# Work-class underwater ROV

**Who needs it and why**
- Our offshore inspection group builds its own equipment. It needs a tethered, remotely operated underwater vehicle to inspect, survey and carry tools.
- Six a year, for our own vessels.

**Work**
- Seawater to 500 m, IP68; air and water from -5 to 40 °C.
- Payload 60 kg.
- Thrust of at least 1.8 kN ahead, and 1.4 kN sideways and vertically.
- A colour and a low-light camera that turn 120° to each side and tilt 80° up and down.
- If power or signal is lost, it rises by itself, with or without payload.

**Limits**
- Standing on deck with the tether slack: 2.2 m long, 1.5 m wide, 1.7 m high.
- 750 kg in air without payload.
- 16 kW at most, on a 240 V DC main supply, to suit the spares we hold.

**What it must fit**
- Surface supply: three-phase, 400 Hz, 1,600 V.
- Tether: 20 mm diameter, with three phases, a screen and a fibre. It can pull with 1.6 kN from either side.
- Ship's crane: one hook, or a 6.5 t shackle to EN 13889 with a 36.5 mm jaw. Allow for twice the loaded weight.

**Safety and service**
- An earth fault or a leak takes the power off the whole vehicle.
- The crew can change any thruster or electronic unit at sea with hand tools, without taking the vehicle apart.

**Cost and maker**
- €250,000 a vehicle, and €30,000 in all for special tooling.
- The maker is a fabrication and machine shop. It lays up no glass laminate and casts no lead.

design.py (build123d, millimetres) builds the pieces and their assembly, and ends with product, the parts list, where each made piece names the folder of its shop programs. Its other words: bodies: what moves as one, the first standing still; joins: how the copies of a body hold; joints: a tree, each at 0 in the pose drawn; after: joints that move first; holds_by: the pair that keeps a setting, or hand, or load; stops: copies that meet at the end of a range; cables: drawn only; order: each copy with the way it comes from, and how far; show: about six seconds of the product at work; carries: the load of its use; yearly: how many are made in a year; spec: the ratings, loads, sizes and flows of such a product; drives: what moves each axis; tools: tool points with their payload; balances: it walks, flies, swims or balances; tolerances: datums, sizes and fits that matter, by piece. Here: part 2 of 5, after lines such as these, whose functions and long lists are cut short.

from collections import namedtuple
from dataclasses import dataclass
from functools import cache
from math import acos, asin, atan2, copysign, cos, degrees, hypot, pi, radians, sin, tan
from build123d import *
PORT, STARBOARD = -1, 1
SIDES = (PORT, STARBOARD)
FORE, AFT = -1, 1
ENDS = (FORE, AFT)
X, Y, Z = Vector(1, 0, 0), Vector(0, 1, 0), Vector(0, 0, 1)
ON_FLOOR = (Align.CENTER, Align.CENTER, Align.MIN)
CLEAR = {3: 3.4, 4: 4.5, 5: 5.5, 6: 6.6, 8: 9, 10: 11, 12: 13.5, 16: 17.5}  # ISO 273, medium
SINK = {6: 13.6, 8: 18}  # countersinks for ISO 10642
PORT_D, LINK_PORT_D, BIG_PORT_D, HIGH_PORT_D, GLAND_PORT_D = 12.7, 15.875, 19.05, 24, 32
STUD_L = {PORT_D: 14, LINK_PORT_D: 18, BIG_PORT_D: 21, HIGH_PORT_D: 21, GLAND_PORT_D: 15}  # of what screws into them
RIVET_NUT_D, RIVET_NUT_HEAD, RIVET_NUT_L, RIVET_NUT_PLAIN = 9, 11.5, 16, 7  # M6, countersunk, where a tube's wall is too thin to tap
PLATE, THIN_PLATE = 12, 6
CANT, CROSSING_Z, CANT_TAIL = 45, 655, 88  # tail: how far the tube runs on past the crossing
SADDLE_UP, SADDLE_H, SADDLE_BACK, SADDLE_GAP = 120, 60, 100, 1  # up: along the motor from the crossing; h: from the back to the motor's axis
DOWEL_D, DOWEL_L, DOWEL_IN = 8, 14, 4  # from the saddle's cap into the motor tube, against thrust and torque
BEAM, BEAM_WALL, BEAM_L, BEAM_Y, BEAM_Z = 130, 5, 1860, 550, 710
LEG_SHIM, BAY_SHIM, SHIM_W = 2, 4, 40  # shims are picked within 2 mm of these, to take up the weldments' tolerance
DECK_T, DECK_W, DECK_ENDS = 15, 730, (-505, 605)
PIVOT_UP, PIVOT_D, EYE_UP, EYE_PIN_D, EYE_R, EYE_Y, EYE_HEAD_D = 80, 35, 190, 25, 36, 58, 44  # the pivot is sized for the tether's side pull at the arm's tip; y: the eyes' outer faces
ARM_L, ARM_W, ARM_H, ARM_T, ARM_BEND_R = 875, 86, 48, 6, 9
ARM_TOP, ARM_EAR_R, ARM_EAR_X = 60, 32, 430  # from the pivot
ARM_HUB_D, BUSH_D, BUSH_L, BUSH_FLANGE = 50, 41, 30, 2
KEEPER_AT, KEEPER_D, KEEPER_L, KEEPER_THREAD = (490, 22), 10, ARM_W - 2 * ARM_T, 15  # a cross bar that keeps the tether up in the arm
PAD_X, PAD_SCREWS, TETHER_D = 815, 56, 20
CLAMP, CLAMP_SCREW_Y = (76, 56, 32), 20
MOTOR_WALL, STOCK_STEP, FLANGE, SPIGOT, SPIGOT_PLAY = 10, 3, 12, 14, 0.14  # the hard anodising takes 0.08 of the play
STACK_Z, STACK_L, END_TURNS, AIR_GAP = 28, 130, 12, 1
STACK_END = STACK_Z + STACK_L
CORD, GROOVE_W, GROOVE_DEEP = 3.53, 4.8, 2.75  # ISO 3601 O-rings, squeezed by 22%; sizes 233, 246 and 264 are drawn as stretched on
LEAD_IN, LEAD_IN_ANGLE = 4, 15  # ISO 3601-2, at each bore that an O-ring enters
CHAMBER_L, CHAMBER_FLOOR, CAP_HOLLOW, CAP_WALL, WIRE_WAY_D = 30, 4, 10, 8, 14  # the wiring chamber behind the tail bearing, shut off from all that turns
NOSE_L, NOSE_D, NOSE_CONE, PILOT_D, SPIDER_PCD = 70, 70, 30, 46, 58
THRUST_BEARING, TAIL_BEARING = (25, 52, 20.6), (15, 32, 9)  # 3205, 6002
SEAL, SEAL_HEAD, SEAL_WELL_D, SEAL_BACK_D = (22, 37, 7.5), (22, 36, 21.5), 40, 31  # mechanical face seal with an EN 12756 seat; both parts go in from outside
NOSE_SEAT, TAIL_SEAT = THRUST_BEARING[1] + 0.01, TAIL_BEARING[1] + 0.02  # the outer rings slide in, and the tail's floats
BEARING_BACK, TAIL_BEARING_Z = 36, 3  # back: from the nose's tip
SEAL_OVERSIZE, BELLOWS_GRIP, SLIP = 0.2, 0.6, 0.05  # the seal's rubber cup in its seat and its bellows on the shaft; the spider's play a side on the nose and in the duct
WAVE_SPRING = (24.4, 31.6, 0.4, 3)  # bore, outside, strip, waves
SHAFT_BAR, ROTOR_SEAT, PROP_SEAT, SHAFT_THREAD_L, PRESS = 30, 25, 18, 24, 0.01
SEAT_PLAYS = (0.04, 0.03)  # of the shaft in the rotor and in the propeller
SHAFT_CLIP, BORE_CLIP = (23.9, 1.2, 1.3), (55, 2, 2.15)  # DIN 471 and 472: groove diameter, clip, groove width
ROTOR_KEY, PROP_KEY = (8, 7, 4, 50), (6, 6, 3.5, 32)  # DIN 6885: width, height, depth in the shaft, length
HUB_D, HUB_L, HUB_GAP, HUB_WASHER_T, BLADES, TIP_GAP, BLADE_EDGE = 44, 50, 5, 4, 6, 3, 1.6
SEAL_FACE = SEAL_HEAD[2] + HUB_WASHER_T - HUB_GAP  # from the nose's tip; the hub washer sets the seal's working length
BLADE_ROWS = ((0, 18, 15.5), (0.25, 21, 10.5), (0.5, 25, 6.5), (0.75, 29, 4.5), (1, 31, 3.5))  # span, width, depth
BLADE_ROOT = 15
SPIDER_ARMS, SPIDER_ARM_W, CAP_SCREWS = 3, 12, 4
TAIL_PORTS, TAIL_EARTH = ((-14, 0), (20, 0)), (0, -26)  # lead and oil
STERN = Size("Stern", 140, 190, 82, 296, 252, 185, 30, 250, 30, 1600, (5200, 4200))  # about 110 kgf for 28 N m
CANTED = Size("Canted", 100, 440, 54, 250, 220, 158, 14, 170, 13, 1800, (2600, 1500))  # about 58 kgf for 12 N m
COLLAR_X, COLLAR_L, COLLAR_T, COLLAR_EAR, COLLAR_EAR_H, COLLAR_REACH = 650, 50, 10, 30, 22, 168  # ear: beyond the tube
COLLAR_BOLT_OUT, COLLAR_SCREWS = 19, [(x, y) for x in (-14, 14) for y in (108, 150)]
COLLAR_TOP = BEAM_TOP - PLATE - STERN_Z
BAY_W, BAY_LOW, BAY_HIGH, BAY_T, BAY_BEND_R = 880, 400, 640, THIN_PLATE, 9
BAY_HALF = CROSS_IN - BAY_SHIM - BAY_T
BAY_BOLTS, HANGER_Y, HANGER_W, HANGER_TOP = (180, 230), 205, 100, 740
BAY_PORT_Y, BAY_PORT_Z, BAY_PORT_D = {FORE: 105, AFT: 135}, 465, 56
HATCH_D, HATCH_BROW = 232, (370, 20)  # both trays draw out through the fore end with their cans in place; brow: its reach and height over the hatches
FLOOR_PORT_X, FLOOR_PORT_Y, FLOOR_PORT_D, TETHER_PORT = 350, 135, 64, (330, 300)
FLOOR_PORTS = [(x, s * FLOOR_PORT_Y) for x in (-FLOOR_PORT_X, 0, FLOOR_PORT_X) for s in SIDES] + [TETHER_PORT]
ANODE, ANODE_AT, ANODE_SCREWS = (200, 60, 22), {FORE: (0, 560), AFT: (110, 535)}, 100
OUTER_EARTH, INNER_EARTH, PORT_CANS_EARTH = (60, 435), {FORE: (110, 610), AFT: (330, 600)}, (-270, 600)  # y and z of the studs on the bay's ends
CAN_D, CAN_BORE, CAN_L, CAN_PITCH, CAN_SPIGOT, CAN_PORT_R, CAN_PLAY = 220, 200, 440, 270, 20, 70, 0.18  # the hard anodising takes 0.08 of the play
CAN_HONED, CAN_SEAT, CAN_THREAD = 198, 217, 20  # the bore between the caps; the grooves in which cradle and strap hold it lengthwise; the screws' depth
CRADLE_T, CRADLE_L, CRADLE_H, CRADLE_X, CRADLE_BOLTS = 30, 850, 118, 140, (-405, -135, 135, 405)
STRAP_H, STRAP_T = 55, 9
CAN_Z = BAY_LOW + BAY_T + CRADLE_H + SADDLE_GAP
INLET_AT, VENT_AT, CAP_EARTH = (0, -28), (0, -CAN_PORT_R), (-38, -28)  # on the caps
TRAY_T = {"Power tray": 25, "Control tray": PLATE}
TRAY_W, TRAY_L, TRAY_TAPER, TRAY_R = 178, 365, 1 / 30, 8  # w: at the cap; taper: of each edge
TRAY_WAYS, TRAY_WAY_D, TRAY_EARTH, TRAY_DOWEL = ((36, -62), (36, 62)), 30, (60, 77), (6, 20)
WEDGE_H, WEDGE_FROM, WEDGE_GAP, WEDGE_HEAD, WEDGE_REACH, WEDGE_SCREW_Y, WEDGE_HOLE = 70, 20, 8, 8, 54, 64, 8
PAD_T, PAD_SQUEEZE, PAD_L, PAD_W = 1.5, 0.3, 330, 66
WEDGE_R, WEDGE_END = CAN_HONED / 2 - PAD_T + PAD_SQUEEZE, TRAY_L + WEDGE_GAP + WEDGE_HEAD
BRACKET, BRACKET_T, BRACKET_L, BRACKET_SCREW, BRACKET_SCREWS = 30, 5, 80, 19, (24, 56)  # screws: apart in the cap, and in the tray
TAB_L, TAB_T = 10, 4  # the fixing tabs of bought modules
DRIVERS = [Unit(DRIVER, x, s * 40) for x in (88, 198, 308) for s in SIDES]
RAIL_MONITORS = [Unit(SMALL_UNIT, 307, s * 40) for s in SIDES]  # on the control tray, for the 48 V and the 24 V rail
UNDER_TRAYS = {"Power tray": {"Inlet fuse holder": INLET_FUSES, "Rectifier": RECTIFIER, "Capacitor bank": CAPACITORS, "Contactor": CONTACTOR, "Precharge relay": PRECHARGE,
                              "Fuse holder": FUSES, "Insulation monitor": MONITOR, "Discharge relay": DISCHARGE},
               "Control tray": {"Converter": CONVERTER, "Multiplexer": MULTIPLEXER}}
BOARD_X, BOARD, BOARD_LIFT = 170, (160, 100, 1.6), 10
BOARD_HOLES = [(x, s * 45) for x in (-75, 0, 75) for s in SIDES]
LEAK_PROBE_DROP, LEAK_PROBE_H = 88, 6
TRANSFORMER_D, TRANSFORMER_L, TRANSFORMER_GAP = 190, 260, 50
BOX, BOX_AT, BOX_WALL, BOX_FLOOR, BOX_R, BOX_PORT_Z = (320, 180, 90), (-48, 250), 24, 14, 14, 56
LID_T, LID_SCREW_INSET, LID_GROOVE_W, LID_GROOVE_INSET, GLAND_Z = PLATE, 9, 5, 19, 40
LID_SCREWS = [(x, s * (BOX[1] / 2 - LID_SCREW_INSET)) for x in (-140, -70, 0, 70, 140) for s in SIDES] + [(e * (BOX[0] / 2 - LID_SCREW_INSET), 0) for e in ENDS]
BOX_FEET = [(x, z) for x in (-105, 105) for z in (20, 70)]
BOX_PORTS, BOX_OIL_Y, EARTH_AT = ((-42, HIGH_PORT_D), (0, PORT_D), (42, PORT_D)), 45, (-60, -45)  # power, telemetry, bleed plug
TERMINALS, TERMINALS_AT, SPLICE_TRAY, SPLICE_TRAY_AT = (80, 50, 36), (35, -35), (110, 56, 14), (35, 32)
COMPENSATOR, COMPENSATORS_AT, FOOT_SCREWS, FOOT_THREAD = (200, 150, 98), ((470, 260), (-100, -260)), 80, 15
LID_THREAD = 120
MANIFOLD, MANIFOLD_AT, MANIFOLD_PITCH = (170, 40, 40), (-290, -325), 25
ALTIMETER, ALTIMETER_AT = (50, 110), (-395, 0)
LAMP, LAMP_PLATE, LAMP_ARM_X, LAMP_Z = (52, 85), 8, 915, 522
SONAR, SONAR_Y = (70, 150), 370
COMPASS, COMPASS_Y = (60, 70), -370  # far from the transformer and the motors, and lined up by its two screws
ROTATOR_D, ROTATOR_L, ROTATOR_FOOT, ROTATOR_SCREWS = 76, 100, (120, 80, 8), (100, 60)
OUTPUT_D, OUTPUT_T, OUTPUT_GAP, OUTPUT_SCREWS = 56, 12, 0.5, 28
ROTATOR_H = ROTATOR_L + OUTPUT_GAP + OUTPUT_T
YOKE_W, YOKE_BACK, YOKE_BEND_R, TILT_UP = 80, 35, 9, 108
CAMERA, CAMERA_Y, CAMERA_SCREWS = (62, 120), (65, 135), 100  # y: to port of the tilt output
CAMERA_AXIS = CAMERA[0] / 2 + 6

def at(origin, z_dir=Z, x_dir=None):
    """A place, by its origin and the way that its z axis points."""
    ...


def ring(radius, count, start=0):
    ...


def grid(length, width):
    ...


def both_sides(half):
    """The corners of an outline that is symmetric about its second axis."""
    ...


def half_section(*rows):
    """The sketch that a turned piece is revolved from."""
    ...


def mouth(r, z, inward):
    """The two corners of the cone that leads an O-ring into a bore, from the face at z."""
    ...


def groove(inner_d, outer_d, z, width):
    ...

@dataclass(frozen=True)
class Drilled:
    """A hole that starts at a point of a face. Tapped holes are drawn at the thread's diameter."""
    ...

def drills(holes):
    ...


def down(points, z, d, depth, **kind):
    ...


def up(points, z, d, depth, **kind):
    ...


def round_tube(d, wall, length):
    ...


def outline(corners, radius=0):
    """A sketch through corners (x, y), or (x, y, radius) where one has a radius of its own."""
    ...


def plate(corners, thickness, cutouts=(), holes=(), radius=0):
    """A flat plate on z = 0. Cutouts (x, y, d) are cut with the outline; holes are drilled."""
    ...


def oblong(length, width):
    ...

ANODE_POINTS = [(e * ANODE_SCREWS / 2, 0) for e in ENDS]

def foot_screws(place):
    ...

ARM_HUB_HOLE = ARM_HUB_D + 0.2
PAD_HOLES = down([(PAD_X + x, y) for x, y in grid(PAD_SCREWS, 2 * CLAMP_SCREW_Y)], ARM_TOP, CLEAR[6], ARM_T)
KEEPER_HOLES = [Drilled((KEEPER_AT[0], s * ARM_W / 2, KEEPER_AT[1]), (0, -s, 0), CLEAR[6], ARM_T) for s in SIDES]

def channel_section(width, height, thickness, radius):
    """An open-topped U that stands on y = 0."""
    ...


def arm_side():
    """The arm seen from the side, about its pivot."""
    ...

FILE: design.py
def make_tether_arm():
    with BuildPart() as part:
        with BuildSketch(Plane((-ARM_L, 0, ARM_TOP), x_dir=-Y, z_dir=X)):
            add(channel_section(ARM_W, 2 * ARM_TOP, ARM_T, ARM_BEND_R))
        extrude(amount=3 * ARM_L)
        with BuildSketch(Plane.XZ):
            add(outline(arm_side()))
            Circle(ARM_HUB_HOLE / 2, mode=Mode.SUBTRACT)
        extrude(amount=ARM_W, both=True, mode=Mode.INTERSECT)
        add(drills(PAD_HOLES + KEEPER_HOLES), mode=Mode.SUBTRACT)
    return part.part


def make_arm_hub():
    """Ties the arm's ears together against a side pull, and is bored for the bushes after welding"""
    return round_tube(ARM_HUB_D, (ARM_HUB_D - BUSH_D) / 2, ARM_W)


def make_arm_bush():
    """Pressed in 0.09 tight; the lift eye beside its flange keeps it in"""
    bore, r, flange = PIVOT_D / 2 + 0.15, BUSH_D / 2 + 0.045, ARM_HUB_D / 2
    with BuildPart() as part:
        revolve(half_section((bore, -BUSH_FLANGE, 0.4), (flange, -BUSH_FLANGE), (flange, 0), (r, 0), (r, BUSH_L, 0.5), (bore, BUSH_L, 0.4)), Axis.Z)
    return part.part


CLAMP_HOLES = down(grid(PAD_SCREWS, 2 * CLAMP_SCREW_Y), CLAMP[2] / 2, 6, CLAMP[2], tapped=True) + [
    Drilled((e * CLAMP[0] / 2, 0, 0), (-e, 0, 0), TETHER_D + 2, CLAMP[0] / 2, sink=TETHER_D + 7) for e in ENDS]


def make_tether_fairlead():
    """Leads the tether under the arm's tip, and takes the screws of the pad eye above it"""
    with BuildPart() as part:
        Box(*CLAMP)
        add(drills(CLAMP_HOLES), mode=Mode.SUBTRACT)
    return part.part


KEEPER_THREADS = up([(0, 0)], 0, 6, KEEPER_THREAD, tapped=True, blind=True) + down([(0, 0)], KEEPER_L, 6, KEEPER_THREAD, tapped=True, blind=True)


def make_tether_keeper():
    with BuildPart() as part:
        Cylinder(KEEPER_D / 2, KEEPER_L, align=ON_FLOOR)
        add(drills(KEEPER_THREADS), mode=Mode.SUBTRACT)
    return part.part


def make_pad_eye():
    with BuildPart() as part:
        add(plate(oblong(CLAMP[0] + 10, CLAMP[1]), 4, [(*p, CLEAR[6]) for p in grid(PAD_SCREWS, 2 * CLAMP_SCREW_Y)], radius=10))
        with Locations(Location((0, 0, 3), (90, 0, 0))):
            Torus(20, 4.5)
        split(bisect_by=Plane.XY, keep=Keep.TOP)
    return part.part


# ======== Thrusters
def cap_screws(diameter, start=45):
    return ring((diameter - MOTOR_WALL) / 2, CAP_SCREWS, start)


def tube_holes(diameter, length, depth):
    return up(cap_screws(diameter), 0, 5, depth, tapped=True, blind=True) + down(cap_screws(diameter), length, 5, depth, tapped=True, blind=True)


def motor_tube_holes(size):
    dowel = Drilled((size.d / 2, 0, CANT_TAIL + SADDLE_UP), (-1, 0, 0), DOWEL_D + 0.2, DOWEL_IN + 1, blind=True)
    return tube_holes(size.d, size.length, 11) + [dowel] * (size == CANTED)


def make_motor_tube(size):
    r, seat, stock, length = size.d / 2, size.seat / 2, size.seat / 2 - STOCK_STEP, size.length
    with BuildPart() as part:
        revolve(half_section(*mouth(seat, 0, 1)[::-1], (r, 0, 0.5), (r, length, 0.5), *mouth(seat, length, -1), (seat, length - SPIGOT - 2), (stock, length - SPIGOT - 2),
                             (stock, STACK_END), (seat, STACK_END)), Axis.Z)
        add(drills(motor_tube_holes(size)), mode=Mode.SUBTRACT)
    return part.part


def o_ring_groove(bore, middle):
    return groove(bore - 2 * GROOVE_DEEP, bore, middle - GROOVE_W / 2, GROOVE_W)


def earth_hole(start, along):
    return Drilled(start, along, 5, 8, tapped=True, blind=True)


def wire_way_r(size):
    return size.seat / 2 - WIRE_WAY_D / 2 - 6


def housing_holes(size):
    """For the tail screws, for the winding's wires and the oil, and for the stator's earth."""
    ways = down([(e * wire_way_r(size), 0) for e in ENDS], SPIGOT, WIRE_WAY_D, SPIGOT + CHAMBER_FLOOR)
    return up(cap_screws(size.d), -CHAMBER_L, CLEAR[5], CHAMBER_L) + ways + [earth_hole((*TAIL_EARTH, -CHAMBER_FLOOR), (0, 0, 1))]


def make_tail_housing(size):
    """Carries the tail bearing, and behind it the wiring chamber; z = 0 is the face that seats on the tube."""
    r, bore, spigot, seat = size.d / 2, size.seat / 2, (size.seat - SPIGOT_PLAY) / 2, TAIL_SEAT / 2
    with BuildPart() as part:
        revolve(half_section((0, -CHAMBER_FLOOR), (bore, -CHAMBER_FLOOR), *mouth(bore, -CHAMBER_L, 1)[::-1], (r, -CHAMBER_L, 0.5), (r, 0, 0.5),
                             (spigot, 0), (spigot, SPIGOT, 1), (seat, SPIGOT, 0.5), (seat, 1), (0, 1)), Axis.Z)
        revolve(o_ring_groove(size.seat, SPIGOT / 2), Axis.Z, mode=Mode.SUBTRACT)
        add(drills(housing_holes(size)), mode=Mode.SUBTRACT)
    return part.part


def tail_holes(size):
    ports = [hole for point, d in zip(TAIL_PORTS, (BIG_PORT_D, PORT_D)) for hole in up([point], -FLANGE, d, FLANGE + SPIGOT - CAP_HOLLOW, tapped=True)]
    return up(cap_screws(size.d), -FLANGE, CLEAR[5], FLANGE) + ports + [earth_hole((*TAIL_EARTH, -FLANGE), (0, 0, 1))]


def make_tail_cap(size):
    r, spigot, hollow, floor = size.d / 2, (size.seat - SPIGOT_PLAY) / 2, size.seat / 2 - CAP_WALL, SPIGOT - CAP_HOLLOW
    with BuildPart() as part:
        revolve(half_section((0, -FLANGE), (r, -FLANGE, 0.5), (r, 0, 0.5), (spigot, 0), (spigot, SPIGOT, 1), (hollow, SPIGOT, 1), (hollow, floor), (0, floor)), Axis.Z)
        revolve(o_ring_groove(size.seat, SPIGOT / 2), Axis.Z, mode=Mode.SUBTRACT)
        add(drills(tail_holes(size)), mode=Mode.SUBTRACT)
    return part.part


SPIDER_SCREWS = ring(SPIDER_PCD / 2, SPIDER_ARMS, 30)


def nose_holes(size):
    return down(cap_screws(size.d), FLANGE, CLEAR[5], FLANGE) + down(SPIDER_SCREWS, NOSE_L - PLATE, 5, 10, tapped=True, blind=True)


def make_nose(size):
    """Carries the thrust bearing and the shaft seal; z = 0 is the face that seats on the tube."""
    r, spigot, seat = size.d / 2, (size.seat - SPIGOT_PLAY) / 2, NOSE_SEAT / 2
    step, face, bearing = NOSE_L - BEARING_BACK, NOSE_L - SEAL_FACE, NOSE_L - BEARING_BACK - THRUST_BEARING[2]
    with BuildPart() as part:
        revolve(half_section((spigot - 9, -SPIGOT), (spigot, -SPIGOT, 1), (spigot, 0), (r, 0, 0.5), (r, FLANGE, 0.5), (r - 12, FLANGE), (NOSE_D / 2, NOSE_CONE),
                             (NOSE_D / 2, NOSE_L - PLATE, 1), (PILOT_D / 2, NOSE_L - PLATE), (PILOT_D / 2, NOSE_L, 1), (SEAL_WELL_D / 2, NOSE_L, 0.5),
                             (SEAL_WELL_D / 2, face + 4), (SEAL[1] / 2, face), (SEAL[1] / 2, face - SEAL[2]), (SEAL_BACK_D / 2, face - SEAL[2]), (SEAL_BACK_D / 2, step + 4),
                             (seat - 4, step + 4), (seat - 4, step), (seat, step), (seat, bearing - 8), (seat + 1, bearing - 11), (spigot - 9, 0)), Axis.Z)
        revolve(o_ring_groove(size.seat, -SPIGOT / 2), Axis.Z, mode=Mode.SUBTRACT)
        revolve(groove(seat, BORE_CLIP[0], bearing - BORE_CLIP[2], BORE_CLIP[2]), Axis.Z, mode=Mode.SUBTRACT)
        add(drills(nose_holes(size)), mode=Mode.SUBTRACT)
    return part.part


def keyways(size):
    """Each key, with its seat's diameter and its middle along the shaft."""
    return (ROTOR_KEY, ROTOR_SEAT, STACK_Z + STACK_L / 2), (PROP_KEY, PROP_SEAT, size.tip + HUB_GAP + HUB_L / 2)


def ground_seats(size):
    """Diameter, start and end of the two bearing seats and the seal's land."""
    step = size.tip - BEARING_BACK
    return ((TAIL_BEARING[0] + PRESS, TAIL_BEARING_Z, TAIL_BEARING_Z + TAIL_BEARING[2]), (THRUST_BEARING[0] + PRESS, step - THRUST_BEARING[2], step + 6),
            (SEAL[0], step + 6, size.tip + HUB_GAP - HUB_WASHER_T))


def make_shaft(size, stock=0):
    """With stock: as turned, before the seats are ground."""
    (tail, z0, z1), (front, shoulder, land), (seal, _, hub) = [(d / 2 + stock, a, b) for d, a, b in ground_seats(size)]
    rotor, prop, step, hub_end = (ROTOR_SEAT - SEAT_PLAYS[0]) / 2, (PROP_SEAT - SEAT_PLAYS[1]) / 2, size.tip - BEARING_BACK, size.tip + HUB_GAP + HUB_L
    collar, thread, end = TAIL_BEARING[0] / 2 + 2.3, hub_end - 2, hub_end + SHAFT_THREAD_L
    with BuildPart() as part:
        revolve(half_section((0, z0), (tail, z0, 0.5), (tail, z1), (collar, z1), (collar, z1 + 5), (rotor, z1 + 5, 1), (rotor, STACK_END),
                             (SHAFT_BAR / 2, STACK_END, 0.5), (SHAFT_BAR / 2, shoulder, 0.5), (front, shoulder), (front, land, 0.5),
                             (seal, land), (seal, hub - 2), (seal - 0.6, hub), (prop, hub), (prop, thread, 0.5), (6, thread), (6, end, 1.2), (0, end)), Axis.Z)
        revolve(groove(SHAFT_CLIP[0], SHAFT_BAR, step, SHAFT_CLIP[2]), Axis.Z, mode=Mode.SUBTRACT)
        revolve(groove(9.4, 12, thread, 4), Axis.Z, mode=Mode.SUBTRACT)
        for (width, _, depth, length), seat, middle in keyways(size):
            with BuildSketch(Plane((seat / 2 - depth, 0, middle), x_dir=Z, z_dir=X)):
                SlotOverall(length, width)
            extrude(amount=depth, mode=Mode.SUBTRACT)
    return part.part


def make_key(key):
    with BuildPart() as part:
        with BuildSketch():
            SlotOverall(key[3], key[0])
        extrude(amount=key[1])
    return part.part


def keyway_top(key, seat):
    return seat / 2 - key[2] + key[1] + 0.3


def make_stator(size):
    bore, r, turns = size.gap_d / 2, size.seat / 2 - 0.03, size.seat / 2 - STOCK_STEP - 2
    with BuildPart() as part:
        revolve(half_section((bore, STACK_Z), (bore + 1, STACK_Z), (bore + 1, STACK_Z - END_TURNS, 2), (turns, STACK_Z - END_TURNS, 2), (turns, STACK_Z), (r, STACK_Z),
                             (r, STACK_END, 0.6), (turns, STACK_END), (turns, STACK_END + END_TURNS, 2), (bore + 1, STACK_END + END_TURNS, 2), (bore + 1, STACK_END), (bore, STACK_END)), Axis.Z)
    return part.part


def make_rotor(size):
    r = size.gap_d / 2 - AIR_GAP
    with BuildPart() as part:
        revolve(half_section((ROTOR_SEAT / 2, STACK_Z, 0.6), (r, STACK_Z, 0.5), (r, STACK_END, 0.5), (ROTOR_SEAT / 2, STACK_END, 0.6)), Axis.Z)
        Box(keyway_top(ROTOR_KEY, ROTOR_SEAT), ROTOR_KEY[0] + 0.02, 3 * STACK_END, align=(Align.MIN, Align.CENTER, Align.CENTER), mode=Mode.SUBTRACT)
    return part.part


def blade_rows(size, hand):
    """Radius, width, depth, and rise from the middle to the edge, of each blade section."""
    tip = size.duct_bore / 2 - TIP_GAP - 1
    rows = [(BLADE_ROOT + span * (tip - BLADE_ROOT), width, depth) for span, width, depth in BLADE_ROWS]
    return [(r, width, depth, hand * width / 2 * size.pitch / (2 * pi * max(r, HUB_D / 2))) for r, width, depth in rows]


def blade(size, hand, floor=None, back=1):
    """One blade along x. With a floor: all that lies under its back (1) or its face (-1), for the wax die."""
    with BuildPart() as part:
        for r, width, depth, rise in blade_rows(size, hand):
            def arc(f):
                return [(y * width / 2, HUB_L / 2 + y * rise + f * (BLADE_EDGE if y else depth) / 2) for y in (-1, 0, 1)]
            top = arc(back)
            low = arc(-1) if floor is None else [(y, floor) for y, _ in top]
            with BuildSketch(Plane.YZ.offset(r)):
                with BuildLine():
                    ThreePointArc(*top)
                    Line(top[2], low[2])
                    ThreePointArc(*low[::-1]) if floor is None else Line(low[2], low[0])
                    Line(low[0], top[0])
                make_face()
        loft()
    return part.part


def make_propeller(size, hand):
    with BuildPart() as part:
        revolve(half_section((PROP_SEAT / 2, 0, 0.6), (HUB_D / 2, 0), (HUB_D / 2, HUB_L - 9), (HUB_D / 2 - 6, HUB_L), (PROP_SEAT / 2, HUB_L, 0.6)), Axis.Z)
        with PolarLocations(0, BLADES):
            add(blade(size, hand))
        Box(keyway_top(PROP_KEY, PROP_SEAT), PROP_KEY[0] + 0.02, 3 * HUB_L, align=(Align.MIN, Align.CENTER, Align.CENTER), mode=Mode.SUBTRACT)
    return part.part


def spider_tips(radius):
    return ring(radius, SPIDER_ARMS, 90)


SPIDER_HOLES = down(SPIDER_SCREWS, PLATE, CLEAR[5], PLATE)


def spider_tip_holes(size):
    return [Drilled((x, y, PLATE / 2), (-x / hypot(x, y), -y / hypot(x, y), 0), 6, 16, tapped=True, blind=True) for x, y in spider_tips(size.duct_bore / 2 - SLIP)]


def make_spider(size, stock=0):
    """With stock: as cut, before the tips and the bore are milled."""
    with BuildPart() as part:
        with BuildSketch() as sketch:
            Circle(NOSE_D / 2 + 2)
            with PolarLocations(0, SPIDER_ARMS, 90):
                Rectangle(size.duct_bore, SPIDER_ARM_W, align=(Align.MIN, Align.CENTER))
            fillet([v for v in sketch.vertices() if hypot(v.X, v.Y) < NOSE_D and abs(v.Y) > 1], 10)
            Circle(size.duct_bore / 2 - SLIP + stock, mode=Mode.INTERSECT)
            Circle(PILOT_D / 2 + SLIP - stock, mode=Mode.SUBTRACT)
        extrude(amount=PLATE)
        add(drills(SPIDER_HOLES + spider_tip_holes(size) * (stock == 0)), mode=Mode.SUBTRACT)
    return part.part


DUCT_FULL, DUCT_BAND, DUCT_LIP, DUCT_EXIT = 8, 44, 6, 7


def duct_holes(size):
    return [Drilled((x, y, size.duct_lead + PLATE / 2), (-x / hypot(x, y), -y / hypot(x, y), 0), CLEAR[6], (size.duct_d - size.duct_bore) / 2, sink=SINK[6] + 1)
            for x, y in spider_tips(size.duct_d / 2)]


def make_duct(size):
    """z = 0 is the inlet. The bore is straight round the spider and the blades, and opens toward both ends."""
    r, bore, length = size.duct_d / 2, size.duct_bore / 2, size.duct_l
    flare, throat = size.duct_lead - 2, size.duct_lead + PLATE + HUB_GAP + HUB_L
    lip, exit_r = r - DUCT_LIP / 2, r - DUCT_EXIT
    with BuildPart() as part:
        with BuildSketch(Plane.XZ):
            with BuildLine():
                Polyline((lip - DUCT_LIP, 0), (lip, 0), (r, DUCT_FULL), (r, DUCT_BAND))
                TangentArc((r, DUCT_BAND), (exit_r, length - 1.5), tangent=(0, 1))
                Polyline((exit_r, length - 1.5), (exit_r - 1.5, length), (exit_r - 5, length), (exit_r - 6, length - 1.5), (bore, throat), (bore, flare))
                TangentArc((bore, flare), (lip - DUCT_LIP, 0), tangent=(0, -1))
            make_face()
        revolve(axis=Axis.Z)
        add(drills(duct_holes(size)), mode=Mode.SUBTRACT)
    return part.part


# Collars and saddles are drawn across the thruster's axis, with the joint of their halves on y = 0
CAP_EAR_H = COLLAR_EAR_H - 4


def collar_bolts(size):
    return [(s * (size.d / 2 + COLLAR_BOLT_OUT), z) for s in SIDES for z in (-13, 13)]


def pinch_threads(size):
    return [Drilled((x, SADDLE_GAP, z), (0, 1, 0), 8, 14, tapped=True, blind=True) for x, z in collar_bolts(size)]


def pinch_holes(size):
    return [Drilled((x, CAP_EAR_H, z), (0, -1, 0), CLEAR[8], CAP_EAR_H - SADDLE_GAP) for x, z in collar_bolts(size)]


COLLAR_HOLES = pinch_threads(STERN) + [Drilled((x, COLLAR_TOP, z), (0, -1, 0), 8, 17, tapped=True, blind=True) for z, x in COLLAR_SCREWS]
SADDLE_CAP_HOLES = pinch_holes(CANTED) + [Drilled((0, CANTED.d / 2 + COLLAR_T, 0), (0, -1, 0), DOWEL_D, COLLAR_T, reamed=True)]


def collar(size, ear_h, holes, arm=()):
    r = size.d / 2
    with BuildPart() as part:
        with BuildSketch() as sketch:
            Circle(r + COLLAR_T)
            Rectangle(2 * (r + COLLAR_EAR), 2 * ear_h)
            if arm:
                add(outline(arm))
            on_ring = [v for v in sketch.vertices() if v.Y > 1 and abs(hypot(v.X, v.Y) - r - COLLAR_T) < 0.01]
            fillet(on_ring, 8.5 if arm else 7.5)
            Circle(r, mode=Mode.SUBTRACT)
            split(bisect_by=Plane.XZ.offset(-SADDLE_GAP), keep=Keep.BOTTOM)
        extrude(amount=COLLAR_L / 2, both=True)
        add(drills(holes), mode=Mode.SUBTRACT)
    return part.part


def make_collar():
    arm = [(0, 0), (STERN.d / 2 + COLLAR_EAR, 0), (COLLAR_REACH, COLLAR_TOP - 30), (COLLAR_REACH, COLLAR_TOP), (0, COLLAR_TOP)]
    return collar(STERN, COLLAR_EAR_H + 2, COLLAR_HOLES, arm)


def make_collar_cap():
    return collar(STERN, CAP_EAR_H, pinch_holes(STERN))


def make_saddle():
    """Welded to the frame by its back. With the cap lifted off its dowel, the thruster slides out through the float's recess."""
    ear = CANTED.d / 2 + COLLAR_EAR
    with BuildPart() as part:
        with BuildSketch():
            add(outline(both_sides([(ear, SADDLE_GAP), (ear, COLLAR_EAR_H + 2), (SADDLE_BACK / 2, SADDLE_H)])))
            Circle(CANTED.d / 2, mode=Mode.SUBTRACT)
        extrude(amount=COLLAR_L / 2, both=True)
        add(drills(pinch_threads(CANTED)), mode=Mode.SUBTRACT)
    return part.part


def make_saddle_cap():
    return collar(CANTED, CAP_EAR_H, SADDLE_CAP_HOLES)


# ======== Equipment bay and pressure cans
BAY_FLOOR_HOLES = [(*p, FLOOR_PORT_D) for p in FLOOR_PORTS] + [(e * CRADLE_X, y, CLEAR[10]) for e in ENDS for y in CRADLE_BOLTS]


def bay_end_holes(end):
    anode = [(ANODE_AT[end][0] + x, ANODE_AT[end][1] - BAY_LOW) for x, _ in ANODE_POINTS]
    earths = [(s * y, z - BAY_LOW) for y, z in (OUTER_EARTH, INNER_EARTH[end]) for s in SIDES] + [(PORT_CANS_EARTH[0], PORT_CANS_EARTH[1] - BAY_LOW)] * (end == AFT)
    return down(anode, BAY_T, 6, BAY_T, tapped=True) + down(earths, BAY_T, 5, BAY_T, tapped=True)


def make_bay_pan():
    with BuildPart() as part:
        with BuildSketch(Plane.YZ):
            add(channel_section(BAY_W, BAY_HIGH - BAY_LOW, BAY_T, BAY_BEND_R))
        extrude(amount=BAY_HALF, both=True)
        for x, y, d in BAY_FLOOR_HOLES:
            with Locations((x, y, BAY_T)):
                Hole(d / 2, BAY_T)
    return part.part


def make_bay_end(end):
    """Closes the pan and hangs it on a cross beam. The fore end has a hatch before each of the outer cans."""
    high, top, edge = BAY_HIGH - BAY_LOW, HANGER_TOP - BAY_LOW, BAY_W / 2 + 6
    outer, inner, (reach, rise) = HANGER_Y + HANGER_W / 2, HANGER_Y - HANGER_W / 2, HATCH_BROW
    brow = [(reach, high, 6), (reach, high + rise, 6), (outer, high + rise, 10)] if end == FORE else [(outer, high, 10)]
    half = [(edge, -6, 14), (edge, high, 6), *brow, (outer, top, 14), (inner, top, 14), (inner, high, 10)]
    cutouts = [(y, BEAM_Z - BAY_LOW, CLEAR[10]) for y in BAY_BOLTS] + [(BAY_PORT_Y[end], BAY_PORT_Z - BAY_LOW, BAY_PORT_D)] + [(CAN_PITCH, CAN_Z - BAY_LOW, HATCH_D)] * (end == FORE)
    return plate(both_sides(half), BAY_T, both_sides(cutouts), bay_end_holes(end))


def make_bay_shim():
    return plate(oblong(HANGER_W, SHIM_W), BAY_SHIM, [(y - HANGER_Y, 0, CLEAR[10]) for y in BAY_BOLTS], radius=6)


CRADLE_HOLES = [Drilled((y, z, CRADLE_T / 2), (0, f, 0), 10, 36, tapped=True, blind=True) for y in CRADLE_BOLTS for z, f in ((0, 1), (CRADLE_H, -1))]


def make_cradle():
    with BuildPart() as part:
        with BuildSketch():
            Rectangle(CRADLE_L, CRADLE_H, align=(Align.CENTER, Align.MIN))
            with Locations((0, CRADLE_H + SADDLE_GAP)):
                with GridLocations(CAN_PITCH, 0, 3, 1):
                    Circle(CAN_SEAT / 2, mode=Mode.SUBTRACT)
        extrude(amount=CRADLE_T)
        add(drills(CRADLE_HOLES), mode=Mode.SUBTRACT)
    return part.part


STRAP_HOLES = [Drilled((y, SADDLE_GAP, CRADLE_T / 2), (0, 1, 0), CLEAR[10], STRAP_H) for y in CRADLE_BOLTS]


def make_can_strap():
    """Three arches that hold the cans down in a cradle."""
    with BuildPart() as part:
        with BuildSketch() as sketch:
            Rectangle(CRADLE_L, 2 * (STRAP_H + SADDLE_GAP))
            with GridLocations(CAN_PITCH, 0, 3, 1):
                Circle(CAN_D / 2 + STRAP_T)
            fillet([v for v in sketch.vertices() if abs(v.Y - STRAP_H - SADDLE_GAP) < 0.01], 10)
            with GridLocations(CAN_PITCH, 0, 3, 1):
                Circle(CAN_SEAT / 2, mode=Mode.SUBTRACT)
            split(bisect_by=Plane.XZ.offset(-SADDLE_GAP), keep=Keep.BOTTOM)
        extrude(amount=CRADLE_T)
        add(drills(STRAP_HOLES), mode=Mode.SUBTRACT)
    return part.part


CAN_SEAT_W = CRADLE_T + 1
CAN_SEATS = [(CAN_L - CAN_SEAT_W) / 2 + e * CRADLE_X for e in ENDS]


def make_can():
    r, seat, honed, depth = CAN_D / 2, CAN_BORE / 2, CAN_HONED / 2, CAN_SPIGOT + 2
    with BuildPart() as part:
        revolve(half_section(*mouth(seat, 0, 1)[::-1], (r, 0, 0.5), (r, CAN_L, 0.5), *mouth(seat, CAN_L, -1), (seat, CAN_L - depth), (honed, CAN_L - depth - LEAD_IN),
                             (honed, depth + LEAD_IN), (seat, depth)), Axis.Z)
        for z in CAN_SEATS:
            revolve(groove(CAN_SEAT, CAN_D, z, CAN_SEAT_W), Axis.Z, mode=Mode.SUBTRACT)
        add(drills(tube_holes(CAN_D, CAN_L, CAN_THREAD)), mode=Mode.SUBTRACT)
    return part.part


CAN_GROOVES = (7, 14)
SOCKETS, TRANSFORMER_SOCKETS = ring(CAN_PORT_R, 8, 22.5), ring(CAN_PORT_R, 3, 90)
SPARE_SOCKET, LINK_SOCKET, THRUSTER_SOCKETS = 4, 7, (2, 0, 5, 6, 1, 3)  # of the power can
CONTROL_SOCKETS = dict(zip(("colour camera", "low-light camera", "altimeter", "link", "spare", "pan", "stern lamps", "heading unit", "fibre", "sonar", "tilt", "bow lamps"),
                           ring(CAN_PORT_R, 12, 15)))
Cap = namedtuple("Cap", "ports earth inner_earths tray", defaults=((), None))  # ports: the thread at each place

CAN_PORTS = {"Blank cap": Cap({VENT_AT: PORT_D}, (0, 0)),
             "Power cap": Cap({**dict.fromkeys([INLET_AT, *SOCKETS], BIG_PORT_D), SOCKETS[SPARE_SOCKET]: PORT_D, SOCKETS[LINK_SOCKET]: LINK_PORT_D}, CAP_EARTH, [CAP_EARTH], "Power tray"),
             "Connector cap": Cap({**dict.fromkeys(CONTROL_SOCKETS.values(), PORT_D), CONTROL_SOCKETS["link"]: LINK_PORT_D, INLET_AT: BIG_PORT_D}, CAP_EARTH, [CAP_EARTH], "Control tray"),
             "Transformer cap": Cap(dict(zip(TRANSFORMER_SOCKETS, (PORT_D, BIG_PORT_D, HIGH_PORT_D))), VENT_AT, ring(CAN_PORT_R, 12)[8:11])}
BRACKET_ON_CAP = {name: [(e * BRACKET_SCREWS[0] / 2, t / 2 + BRACKET_SCREW) for e in ENDS] for name, t in TRAY_T.items()}
BRACKET_ON_TRAY = [(BRACKET_SCREW, s * BRACKET_SCREWS[1] / 2) for s in SIDES]


def can_cap_holes(name):
    """The cap's own screws draw it in over both O-rings, and jack it out again in the four tapped holes between theirs. A dowel on its axis centres a tray."""
    cap = CAN_PORTS[name]
    rim = up(cap_screws(CAN_D), -FLANGE, CLEAR[5], FLANGE) + up(cap_screws(CAN_D, 0), -FLANGE, 5, FLANGE, tapped=True)
    ports = [hole for point, d in cap.ports.items() for hole in up([point], -FLANGE, d, FLANGE + CAN_SPIGOT, tapped=True)]
    earths = [earth_hole((*cap.earth, -FLANGE), (0, 0, 1))] + [earth_hole((*point, CAN_SPIGOT), (0, 0, -1)) for point in cap.inner_earths]
    if cap.tray:
        inside = down(BRACKET_ON_CAP[cap.tray], CAN_SPIGOT, 6, 14, tapped=True, blind=True) + down([(0, 0)], CAN_SPIGOT, TRAY_DOWEL[0], TRAY_DOWEL[1] / 2 + 2, blind=True, reamed=True)
    else:
        inside = down([(0, 0)], CAN_SPIGOT, 12, 18, tapped=True, blind=True) * (name == "Transformer cap")
    return rim + ports + inside + earths


def make_can_cap(name):
    spigot = (CAN_BORE - CAN_PLAY) / 2
    with BuildPart() as part:
        revolve(half_section((0, -FLANGE), (CAN_D / 2, -FLANGE, 0.5), (CAN_D / 2, 0, 0.5), (spigot, 0), (spigot, CAN_SPIGOT, 1), (0, CAN_SPIGOT)), Axis.Z)
        for z in CAN_GROOVES:
            revolve(o_ring_groove(CAN_BORE, z), Axis.Z, mode=Mode.SUBTRACT)
        add(drills(can_cap_holes(name)), mode=Mode.SUBTRACT)
    return part.part


def module_screws(size, x, y=0):
    return [(x + e * (size[0] + TAB_L) / 2, y) for e in ENDS]


def unit_screws(units):
    return [tuple((unit.place * Pos(p)).position)[:2] for unit in units for p in module_screws(unit.size, 0)]


BOARD_POINTS = [(BOARD_X + x, y) for x, y in BOARD_HOLES]
TRAY_STUDS = {name: [(TRAY_EARTH[0], s * TRAY_EARTH[1]) for s in sides] for name, sides in zip(TRAY_T, (SIDES, [PORT]))}
BRACKET_HOLES = down(BRACKET_ON_TRAY, BRACKET_T, CLEAR[6], BRACKET_T) + [Drilled((BRACKET_T, e * BRACKET_SCREWS[0] / 2, BRACKET_SCREW), (-1, 0, 0), CLEAR[6], BRACKET_T) for e in ENDS]
WEDGE_HOLES = [Drilled((WEDGE_END, WEDGE_SCREW_Y, 0), (-1, 0, 0), WEDGE_HOLE, WEDGE_HEAD)]


def tray_holes(name):
    """In its faces. The thin tray is tapped through, except for the board's and the rail monitors' screws."""
    t, blind = TRAY_T[name], TRAY_T[name] > PLATE
    above = down(unit_screws(DRIVERS), t, 4, 7.5, tapped=True, blind=True) if name == "Power tray" else (
        down(BOARD_POINTS, t, 3, 6, tapped=True, blind=True) + down(unit_screws(RAIL_MONITORS), t, 4, 7.5, tapped=True, blind=True))
    under = [hole for points, d, depth in ((unit_screws(UNDER_TRAYS[name].values()), 4, 7.5), (TRAY_STUDS[name], 5, 8)) for hole in up(points, 0, d, depth if blind else t, tapped=True, blind=blind)]
    return above + under + down(BRACKET_ON_TRAY, t, 6, 13 if blind else t, tapped=True, blind=blind)


def tray_end_holes(name):
    """For the dowel and the wedges' screws."""
    z = TRAY_T[name] / 2
    return [Drilled((0, 0, z), (1, 0, 0), TRAY_DOWEL[0] + 0.1, TRAY_DOWEL[1] / 2 + 2, blind=True)] + [
        Drilled((TRAY_L, s * WEDGE_SCREW_Y, z), (-1, 0, 0), 6, 22, tapped=True, blind=True) for s in SIDES]


def tray_edge(x):
    return TRAY_W / 2 - x * TRAY_TAPER


def tray_corners(stock=0):
    return [(x, s * (tray_edge(x) + stock)) for x, s in ((-stock, PORT), (TRAY_L + stock, PORT), (TRAY_L + stock, STARBOARD), (-stock, STARBOARD))]


def make_tray(name, stock=0):
    """A cold plate that passes the modules' heat, 600 W at most, by two wedges to the can's wall; x runs into the can from the cap. With stock: as cut, before the edges are milled."""
    return plate(tray_corners(stock), TRAY_T[name], [(*p, TRAY_WAY_D) for p in TRAY_WAYS], tray_holes(name) + tray_end_holes(name) * (stock == 0), radius=TRAY_R + stock)


def wedge_outline():
    head = WEDGE_END - WEDGE_HEAD
    return outline([(WEDGE_FROM, WEDGE_R), (WEDGE_FROM, tray_edge(WEDGE_FROM)), (head, tray_edge(head), TRAY_R - 0.5), (head, WEDGE_REACH), (WEDGE_END, WEDGE_REACH), (WEDGE_END, WEDGE_R)])


def make_heat_wedge():
    """A gib-head wedge about the can's axis: its flat face is greased and lies on the tray's edge, and its back carries the pad."""
    with BuildPart() as part:
        with BuildSketch(Plane.YZ):
            Circle(WEDGE_R)
        extrude(amount=WEDGE_END + 1)
        with BuildSketch():
            add(wedge_outline())
            with Locations(((WEDGE_FROM + WEDGE_END) / 2, WEDGE_R)):
                Rectangle(WEDGE_END - WEDGE_FROM, 2)
        extrude(amount=WEDGE_H / 2, both=True, mode=Mode.INTERSECT)
        add(drills(WEDGE_HOLES), mode=Mode.SUBTRACT)
    return part.part


def angle_section(length, height, thickness, radius=0):
    """An L with its heel at the origin; with a radius, bent from sheet."""
    return outline([(0, 0, radius and radius + thickness), (length, 0), (length, thickness), (thickness, thickness, radius), (thickness, height), (0, height)])


def make_tray_bracket():
    with BuildPart() as part:
        with BuildSketch(Plane.XZ):
            add(angle_section(BRACKET, BRACKET, BRACKET_T))
        extrude(amount=BRACKET_L / 2, both=True)
        add(drills(BRACKET_HOLES), mode=Mode.SUBTRACT)
    return part.part


def make_interface_board():
    return plate(oblong(*BOARD[:2]), BOARD[2], [(*p, 3.2) for p in BOARD_HOLES])


# ======== Termination box
GLAND_HOLE = Drilled((-BOX[0] / 2, 0, GLAND_Z), (1, 0, 0), GLAND_PORT_D, BOX_WALL, tapped=True)
BOX_PORT_HOLES = [Drilled((BOX[0] / 2, y, BOX_PORT_Z), (-1, 0, 0), d, BOX_WALL, tapped=True) for y, d in BOX_PORTS]
BOX_OIL_HOLE = Drilled((-BOX[0] / 2, BOX_OIL_Y, BOX_PORT_Z), (1, 0, 0), PORT_D, BOX_WALL, tapped=True)
BOX_EARTH_HOLE = earth_hole((BOX[0] / 2, BOX_PORTS[2][0], BOX_FLOOR + 6), (-1, 0, 0))
BOX_HOLES = (down(LID_SCREWS, BOX[2], 6, 14, tapped=True, blind=True) + [Drilled((x, -BOX[1] / 2, z), (0, 1, 0), 6, FOOT_THREAD, tapped=True, blind=True) for x, z in BOX_FEET]
             + down(module_screws(TERMINALS, *TERMINALS_AT) + module_screws(SPLICE_TRAY, *SPLICE_TRAY_AT), BOX_FLOOR, 4, 7.5, tapped=True, blind=True)
             + [earth_hole((*EARTH_AT, BOX_FLOOR), (0, 0, -1)), BOX_EARTH_HOLE, GLAND_HOLE, BOX_OIL_HOLE, *BOX_PORT_HOLES])


def box_outline(inset):
    """The pocket's outline, or one that runs beside it in the rim."""
    with BuildSketch() as sketch:
        RectangleRounded(BOX[0] - 2 * inset, BOX[1] - 2 * inset, BOX_R + BOX_WALL - inset)
    return sketch.sketch


def make_termination_box():
    with BuildPart() as part:
        add(plate(oblong(*BOX[:2]), BOX[2], radius=BOX_R))
        with BuildSketch(Plane.XY.offset(BOX_FLOOR)):
            add(box_outline(BOX_WALL))
        extrude(amount=BOX[2], mode=Mode.SUBTRACT)
        with BuildSketch(Plane.XY.offset(BOX[2])):
            add(box_outline(LID_GROOVE_INSET - LID_GROOVE_W / 2))
            add(box_outline(LID_GROOVE_INSET + LID_GROOVE_W / 2), mode=Mode.SUBTRACT)
        extrude(amount=-GROOVE_DEEP, mode=Mode.SUBTRACT)
        add(drills(BOX_HOLES), mode=Mode.SUBTRACT)
    return part.part


def make_box_lid():
    return plate(oblong(*BOX[:2]), LID_T, [(*p, CLEAR[6]) for p in LID_SCREWS], radius=BOX_R)


# ======== Camera head
OUTPUT_POINTS = grid(OUTPUT_SCREWS, OUTPUT_SCREWS)
YOKE_REACH, YOKE_H = ROTATOR_H + THIN_PLATE, TILT_UP + ROTATOR_FOOT[0] / 2 + 4
YOKE_HOLES = [Drilled((0, y, TILT_UP + z), (1, 0, 0), 6, THIN_PLATE, tapped=True) for z, y in grid(*ROTATOR_SCREWS)] + down(
    [(YOKE_REACH + x, y) for x, y in OUTPUT_POINTS], THIN_PLATE, CLEAR[6], THIN_PLATE)
CAMERA_POINTS = [(y, e * CAMERA_SCREWS / 2) for y in CAMERA_Y for e in ENDS]
CAMERA_PLATE_HOLES = [Drilled((0, y, THIN_PLATE + CAMERA_AXIS + z), (1, 0, 0), CLEAR[6], THIN_PLATE) for y, z in OUTPUT_POINTS] + down(CAMERA_POINTS, THIN_PLATE, CLEAR[6], THIN_PLATE)
ANGLES = {"Yoke": (YOKE_REACH + YOKE_BACK, YOKE_H, YOKE_W, YOKE_HOLES),  # length, height, width and holes
          "Camera plate": (CAMERA_Y[1] + 15, THIN_PLATE + CAMERA_AXIS + OUTPUT_D / 2, CAMERA_SCREWS + 20, CAMERA_PLATE_HOLES)}


def bent_angle(length, height, width, holes):
    """Its heel is the origin."""
    with BuildPart() as part:
        with BuildSketch(Plane.XZ):
            add(angle_section(length, height, THIN_PLATE, YOKE_BEND_R))
        extrude(amount=width / 2, both=True)
        add(drills(holes), mode=Mode.SUBTRACT)
    return part.part


def make_yoke():
    """Stands on the pan output and carries the tilt unit."""
    return bent_angle(*ANGLES["Yoke"])


def make_camera_plate():
    """A shelf on the tilt output, which holds both cameras on its axis."""
    return bent_angle(*ANGLES["Camera plate"])


# ======== Bought parts
HEADS = {3: (5.5, 2.5), 4: (7, 3), 5: (8.5, 4), 6: (10, 5), 8: (13, 6), 10: (16, 8), 12: (18, 10)}  # ISO 4762: head, key
HEXAGONS = {10: (16, 6.4, 8.4, 11.4), 12: (18, 7.5, 10.8, 14.4), 16: (24, 10, 14.8, 19.6), 20: (30, 12.5, 18, 24)}  # flats, bolt head, nut, lock nut
FLANGE_HEAD = (15, 9.2, 22.3, 2.5)  # DIN 6921 M10: flats, height, flange and its thickness
Washer = namedtuple("Washer", "bore d t name")
WASHER_6, WASHER_16 = Washer(6.4, 12, 1.6, "ISO7089 M6"), Washer(17, 30, 3, "ISO7089 M16")
WIDE_WASHER, HEAVY_WASHER = Washer(6.4, 18, 1.6, "wide washer DIN 9021 for M6"), Washer(13, 30, 6, "heavy washer DIN 7349 for M12")
WIDE_WASHER_10, HUB_WASHER = Washer(10.5, 30, 2.5, "wide washer DIN 9021 for M10"), Washer(18.1, 30, HUB_WASHER_T, "pin washer ISO 8738, 18 x 30 x 4")
CREEP_WASHER = Washer(6.6, 22, 2, "large washer DIN 440 R for M6")
HEAVY_WASHER_6, HEAVY_WASHER_20 = Washer(6.4, 17, 3, "heavy washer DIN 7349 for M6"), Washer(21, EYE_HEAD_D, 8, "heavy washer DIN 7349 for M20")
EARTH_LUG = Washer(5.3, 10, 2, "ring lug for M5 with its serrated lock washer")


@cache
def make_screw(standard, d, length):
    r = d / 2
    with BuildPart() as part:
        if standard in ("ISO4017", "DIN6921"):
            flats, height = HEXAGONS[d][:2] if standard == "ISO4017" else FLANGE_HEAD[:2]
            with BuildSketch():
                RegularPolygon(flats / 2, 6, major_radius=False)
            extrude(amount=height)
        if standard == "DIN6921":
            Cylinder(FLANGE_HEAD[2] / 2, FLANGE_HEAD[3], align=ON_FLOOR)
        head = {"ISO4762": [(r, 0), (HEADS.get(d, (0,))[0] / 2, 0), (HEADS.get(d, (0,))[0] / 2, d, d / 10), (0, d)], "ISO10642": [(r, -0.62 * d), (1.12 * d, 0), (0, 0)]}
        revolve(half_section((0, -length), (r, -length, min(0.6, d / 8)), *head.get(standard, [(r, 0), (0, 0)])), Axis.Z)
        if standard in head:
            with BuildSketch(Plane.XY.offset(d * (standard == "ISO4762"))):
                RegularPolygon((HEADS[d][1] - (standard == "ISO10642")) / 2, 6, major_radius=False)
            extrude(amount=-0.5 * d, mode=Mode.SUBTRACT)
    return part.part


@cache
def make_lock_nut(d):
    flats, _, height, overall = HEXAGONS[d]
    with BuildPart() as part:
        with BuildSketch():
            RegularPolygon(flats / 2, 6, major_radius=False)
        extrude(amount=height)
        with Locations((0, 0, height)):
            Cone(0.47 * flats, 0.4 * flats, overall - height, align=ON_FLOOR)
        Hole(d / 2)
    return part.part


@cache
def make_ring(bore, outside, width, edge=0):
    """Washers, spacers, circlips and seals."""
    corners = [(bore / 2, 0), (outside / 2, 0), (outside / 2, width), (bore / 2, width)]
    with BuildPart() as part:
        revolve(half_section(*[(*c, edge) if edge else c for c in corners]), Axis.Z)
    return part.part


def make_bearing_ring(size, outer):
    """The outer ring is drawn with the balls, as a rib that runs in the inner ring's race."""
    bore, outside, width = size
    r, ball, middle = (0.6 * bore + 0.4 * outside) / 2 + 0.05 * outer, 0.06 * (outside - bore), width / 2
    race = [(r, 0), (r, middle - 2 * ball), (r - ball, middle - ball), (r - ball, middle + ball), (r, middle + 2 * ball), (r, width)]
    rim = size[outer] / 2
    with BuildPart() as part:
        revolve(half_section(*race, (rim, width, width / 25), (rim, 0, width / 25)), Axis.Z)
    return part.part


def make_preload_spring():
    """Between the tail housing's floor and the outer ring, and drawn 0.2 into that ring; free, it stands 1.8 higher than its room."""
    bore, outside, strip, waves = WAVE_SPRING
    swing = (TAIL_BEARING_Z - 1 + 0.2 - strip) / 2
    rims = [[(x, y, swing * (1 - cos(radians(45 * i)))) for i, (x, y) in enumerate(ring(d / 2, 8 * waves))] for d in (bore, outside)]
    with BuildPart() as part:
        extrude(Face.make_surface_from_curves(*(Edge.make_spline(rim, periodic=True) for rim in rims)), strip, dir=Z)
    return part.part


def make_rivet_nut():
    """Drawn without the bulge that setting raises behind the wall"""
    r, head, plain = RIVET_NUT_D / 2, RIVET_NUT_HEAD / 2, CLEAR[6] / 2
    with BuildPart() as part:
        revolve(half_section((plain, 0), (head, 0), (r, r - head), (r, -RIVET_NUT_L, 0.5), (3, -RIVET_NUT_L), (3, -RIVET_NUT_PLAIN), (plain, -RIVET_NUT_PLAIN)), Axis.Z)
    return part.part


def make_seal_seat():
    return make_ring(SEAL[0] + 1.5, SEAL[1] + SEAL_OVERSIZE, SEAL[2], 0.6)


def make_seal_head():
    """The turning face with its bellows and spring; z = 0 runs on the seat."""
    bore, r, length = (SEAL_HEAD[0] - BELLOWS_GRIP) / 2, SEAL_HEAD[1] / 2, SEAL_HEAD[2]
    with BuildPart() as part:
        revolve(half_section((bore + 1.5, 0), (bore + 4.5, 0), (bore + 4.5, 2), (r, 2, 1), (r, length, 1), (bore, length), (bore, length - 9), (bore + 1.5, length - 11)), Axis.Z)
    return part.part


def make_dowel(d, length):
    with BuildPart() as part:
        revolve(half_section((0, 0), ((d + PRESS) / 2, 0, 0.6), ((d + PRESS) / 2, length, 0.6), (0, length)), Axis.Z)
    return part.part


def make_circlip(bore, outside, thickness):
    with BuildPart() as part:
        add(make_ring(bore, outside, thickness))
        Box(outside, bore / 5, thickness, align=(Align.MAX, Align.CENTER, Align.MIN), mode=Mode.SUBTRACT)
    return part.part


def o_ring_bore(seat):
    return seat - 2 * GROOVE_DEEP


def make_o_ring(seat):
    with BuildPart() as part:
        Torus((o_ring_bore(seat) + CORD) / 2, CORD / 2)
    return part.part


def make_lid_o_ring():
    path = box_outline(LID_GROOVE_INSET).wire()
    with BuildPart() as part:
        with BuildSketch(Plane(path @ 0, z_dir=path % 0)):
            Circle(CORD / 2)
        sweep(path=path)
    return part.part


CONNECTOR_L, POWER_CONNECTOR_L, PENETRATOR_L, FITTING_L, GLAND_L = 42, 55, 36, 30, 38


def stud_part(flats, length, body_d, stud_d=PORT_D, bore=0):
    """Screws into a port: z = 0 is the port's face."""
    r, neck, stud = body_d / 2, body_d / 2 - 2, STUD_L[stud_d]
    body = [(neck, 0), (neck, 12), (r, 12), (r, length, 1.5), (0, length)] if length else [(0, 0)]
    with BuildPart() as part:
        revolve(half_section((0, -stud), (stud_d / 2, -stud, 0.8), (stud_d / 2, 0), *body), Axis.Z)
        with BuildSketch():
            RegularPolygon(flats / 2, 6, major_radius=False)
        extrude(amount=8)
        if bore:
            Hole(bore / 2)
    return part.part


def make_connector():
    return stud_part(19, CONNECTOR_L, 22)


def make_link_connector():
    return stud_part(24, CONNECTOR_L, 27, LINK_PORT_D)


def make_power_connector():
    return stud_part(29, POWER_CONNECTOR_L, 32, BIG_PORT_D)


def make_primary_connector():
    return stud_part(34, POWER_CONNECTOR_L, 38, HIGH_PORT_D)


def make_penetrator():
    return stud_part(29, PENETRATOR_L, 24, BIG_PORT_D)


def make_relief_valve():
    return stud_part(19, 22, 19)


def make_depth_sensor():
    return stud_part(27, 45, 25, BIG_PORT_D)


def make_port_plug():
    return stud_part(19, 0, 0)


def make_oil_fitting():
    return stud_part(19, FITTING_L, 13, bore=6)


def make_tether_gland():
    return stud_part(36, GLAND_L, 38, GLAND_PORT_D, TETHER_D)


def make_thermal_pad():
    """As it lies on a wedge's back."""
    with BuildPart() as part:
        with BuildSketch(Plane.YZ.offset((WEDGE_FROM + WEDGE_END - PAD_L) / 2)):
            Circle(WEDGE_R + PAD_T)
            Circle(WEDGE_R, mode=Mode.SUBTRACT)
            Rectangle(CAN_D, PAD_W, align=(Align.MIN, Align.CENTER), mode=Mode.INTERSECT)
        extrude(amount=PAD_L)
    return part.part


def make_module(size):
    """A boxed unit with a fixing tab at each end."""
    with BuildPart() as part:
        add(plate(oblong(size[0] + 2 * TAB_L, size[1] / 2), TAB_T, [(*p, CLEAR[4]) for p in module_screws(size, 0)], radius=3))
        add(plate(oblong(*size[:2]), size[2], radius=4))
    return part.part


def make_transformer():
    """Potted toroids on a tubular foot, for one central bolt."""
    r, top = TRANSFORMER_D / 2, TRANSFORMER_GAP + TRANSFORMER_L
    with BuildPart() as part:
        revolve(half_section((6.5, 0), (45, 0), (45, TRANSFORMER_GAP), (r, TRANSFORMER_GAP, 8), (r, top, 8), (20, top), (20, 25), (6.5, 25)), Axis.Z)
    return part.part


def make_grommet(hole, panel):
    """Lines a hole in a plate that lies on z = 0."""
    r = hole / 2
    with BuildPart() as part:
        revolve(half_section((r - 3, -3, 1), (r + 4, -3, 1), (r + 4, 0), (r, 0), (r, panel), (r + 4, panel), (r + 4, panel + 3, 1), (r - 3, panel + 3, 1)), Axis.Z)
    return part.part


def make_leak_probe():
    return plate(oblong(24, 10), LEAK_PROBE_H, radius=2)


def make_spacer():
    return make_ring(3.2, 6, BOARD_LIFT)


FOOT_HOLES = up(foot_screws((0, 0)), 0, 6, FOOT_THREAD, tapped=True, blind=True)
TAIL_HOLE = up([(0, 0)], 0, 8, 14, tapped=True, blind=True)
OUTPUT_HOLES = down(OUTPUT_POINTS, ROTATOR_H, 6, OUTPUT_T - 1, tapped=True)
CAMERA_HOLES = up([(e * CAMERA_SCREWS / 2, 0) for e in ENDS], 0, 6, 11, tapped=True, blind=True)


def make_compensator():
    base, top, height = COMPENSATOR
    with BuildPart() as part:
        revolve(half_section((0, 0), (base / 2, 0), (base / 2, 12), (top / 2, height - 8), (LID_THREAD / 2, height - 8),
                             (LID_THREAD / 2, height - 20), (0, height - 20)), Axis.Z)
        add(drills(FOOT_HOLES), mode=Mode.SUBTRACT)
    return part.part


def make_compensator_lid():
    _, top, height = COMPENSATOR
    with BuildPart() as part:
        revolve(half_section((0, height - 18), (LID_THREAD / 2, height - 18), (LID_THREAD / 2, height - 8), (top / 2, height - 8),
                             (top / 2, height, 2), (9, height), (9, height + 18, 2), (0, height + 18)), Axis.Z)
    return part.part


MANIFOLD_PORTS = [((i - 2.5) * MANIFOLD_PITCH, 0) for i in range(6)]


def make_manifold():
    with BuildPart() as part:
        Box(*MANIFOLD, align=ON_FLOOR)
        with Locations([(*p, MANIFOLD[2]) for p in MANIFOLD_PORTS]):
            Cylinder(9, FITTING_L, align=ON_FLOOR)
        add(drills(FOOT_HOLES), mode=Mode.SUBTRACT)
    return part.part


def make_altimeter():
    d, length = ALTIMETER
    with BuildPart() as part:
        revolve(half_section((0, -DECK_T - 10), (d / 2, -DECK_T - 10, 2), (d / 2, 0), (FOOT_SCREWS / 2 + 10, 0), (FOOT_SCREWS / 2 + 10, 24), (d / 2, 24),
                             (d / 2, length - DECK_T - 10, 3), (0, length - DECK_T - 10)), Axis.Z)
        add(drills(FOOT_HOLES), mode=Mode.SUBTRACT)
    return part.part


def make_lamp():
    r, length = LAMP[0] / 2, LAMP[1]
    with BuildPart() as part:
        revolve(half_section((0, 0), (r - 6, 0, 2), (r - 6, length - 45), (r, length - 35), (r, length - 8), (0, length - 8)), Axis.Z)
        add(drills(TAIL_HOLE), mode=Mode.SUBTRACT)
    return part.part


def make_lamp_lens():
    r, length = LAMP[0] / 2, LAMP[1]
    with BuildPart() as part:
        with BuildSketch(Plane.XZ):
            with BuildLine():
                Polyline((0, length + 4), (0, length - 8), (r, length - 8), (r, length - 5))
                TangentArc((0, length + 4), (r, length - 5), tangent=(1, 0))
            make_face()
        revolve(axis=Axis.Z)
    return part.part


def make_sonar():
    r, length = SONAR[0] / 2, SONAR[1]
    with BuildPart() as part:
        revolve(half_section((0, 0), (r - 4, 0, 2), (r - 4, length - 60), (r, length - 60), (r, length), (0, length)), Axis.Z)
        fillet(part.edges().sort_by(Axis.Z)[-1], r - 10)
        add(drills(TAIL_HOLE), mode=Mode.SUBTRACT)
    return part.part


def make_heading_unit():
    d, height = COMPASS
    with BuildPart() as part:
        add(plate(oblong(d / 2, FOOT_SCREWS + 20), THIN_PLATE, [(0, s * FOOT_SCREWS / 2, CLEAR[6]) for s in SIDES], radius=8))
        revolve(half_section((0, 0), (d / 2, 0), (d / 2, height, 3), (0, height)), Axis.Z)
    return part.part


def make_rotator_case():
    with BuildPart() as part:
        add(plate(oblong(*ROTATOR_FOOT[:2]), ROTATOR_FOOT[2], [(*p, CLEAR[6]) for p in grid(*ROTATOR_SCREWS)], radius=8))
        revolve(half_section((0, 0), (ROTATOR_D / 2, 0), (ROTATOR_D / 2, ROTATOR_L, 3), (10, ROTATOR_L), (10, ROTATOR_L - 30), (0, ROTATOR_L - 30)), Axis.Z)
    return part.part


def make_rotator_output():
    with BuildPart() as part:
        revolve(half_section((0, ROTATOR_L - 30), (9.97, ROTATOR_L - 30), (9.97, ROTATOR_H - OUTPUT_T), (OUTPUT_D / 2, ROTATOR_H - OUTPUT_T), (OUTPUT_D / 2, ROTATOR_H, 1), (0, ROTATOR_H)), Axis.Z)
        add(drills(OUTPUT_HOLES), mode=Mode.SUBTRACT)
    return part.part


def make_camera():
    """Looks along -x, and stands on a flat foot."""
    d, length = CAMERA
    with BuildPart() as part:
        with Locations(at((length / 2, 0, CAMERA_AXIS), -X)):
            add(revolve(half_section((0, 0), (d / 2, 0, 3), (d / 2, length, 1), (d / 2 - 6, length), (d / 2 - 9, length - 6), (0, length - 6)), Axis.Z, mode=Mode.PRIVATE))
        Box(CAMERA_SCREWS + 14, 20, 12, align=ON_FLOOR)
        add(drills(CAMERA_HOLES), mode=Mode.SUBTRACT)
    return part.part


def make_anode():
    length, width, thickness = ANODE
    corners = [(-length / 2, width / 2), (-length / 2 + 40, -width / 2), (length / 2 - 15, -width / 2), (length / 2, -5), (length / 2 - 25, width / 2)]
    with BuildPart() as part:
        add(plate(corners, thickness, radius=6))
        with Locations([(*p, thickness) for p in ANODE_POINTS]):
            CounterBoreHole(CLEAR[6] / 2, 7, thickness - 10)
    return part.part
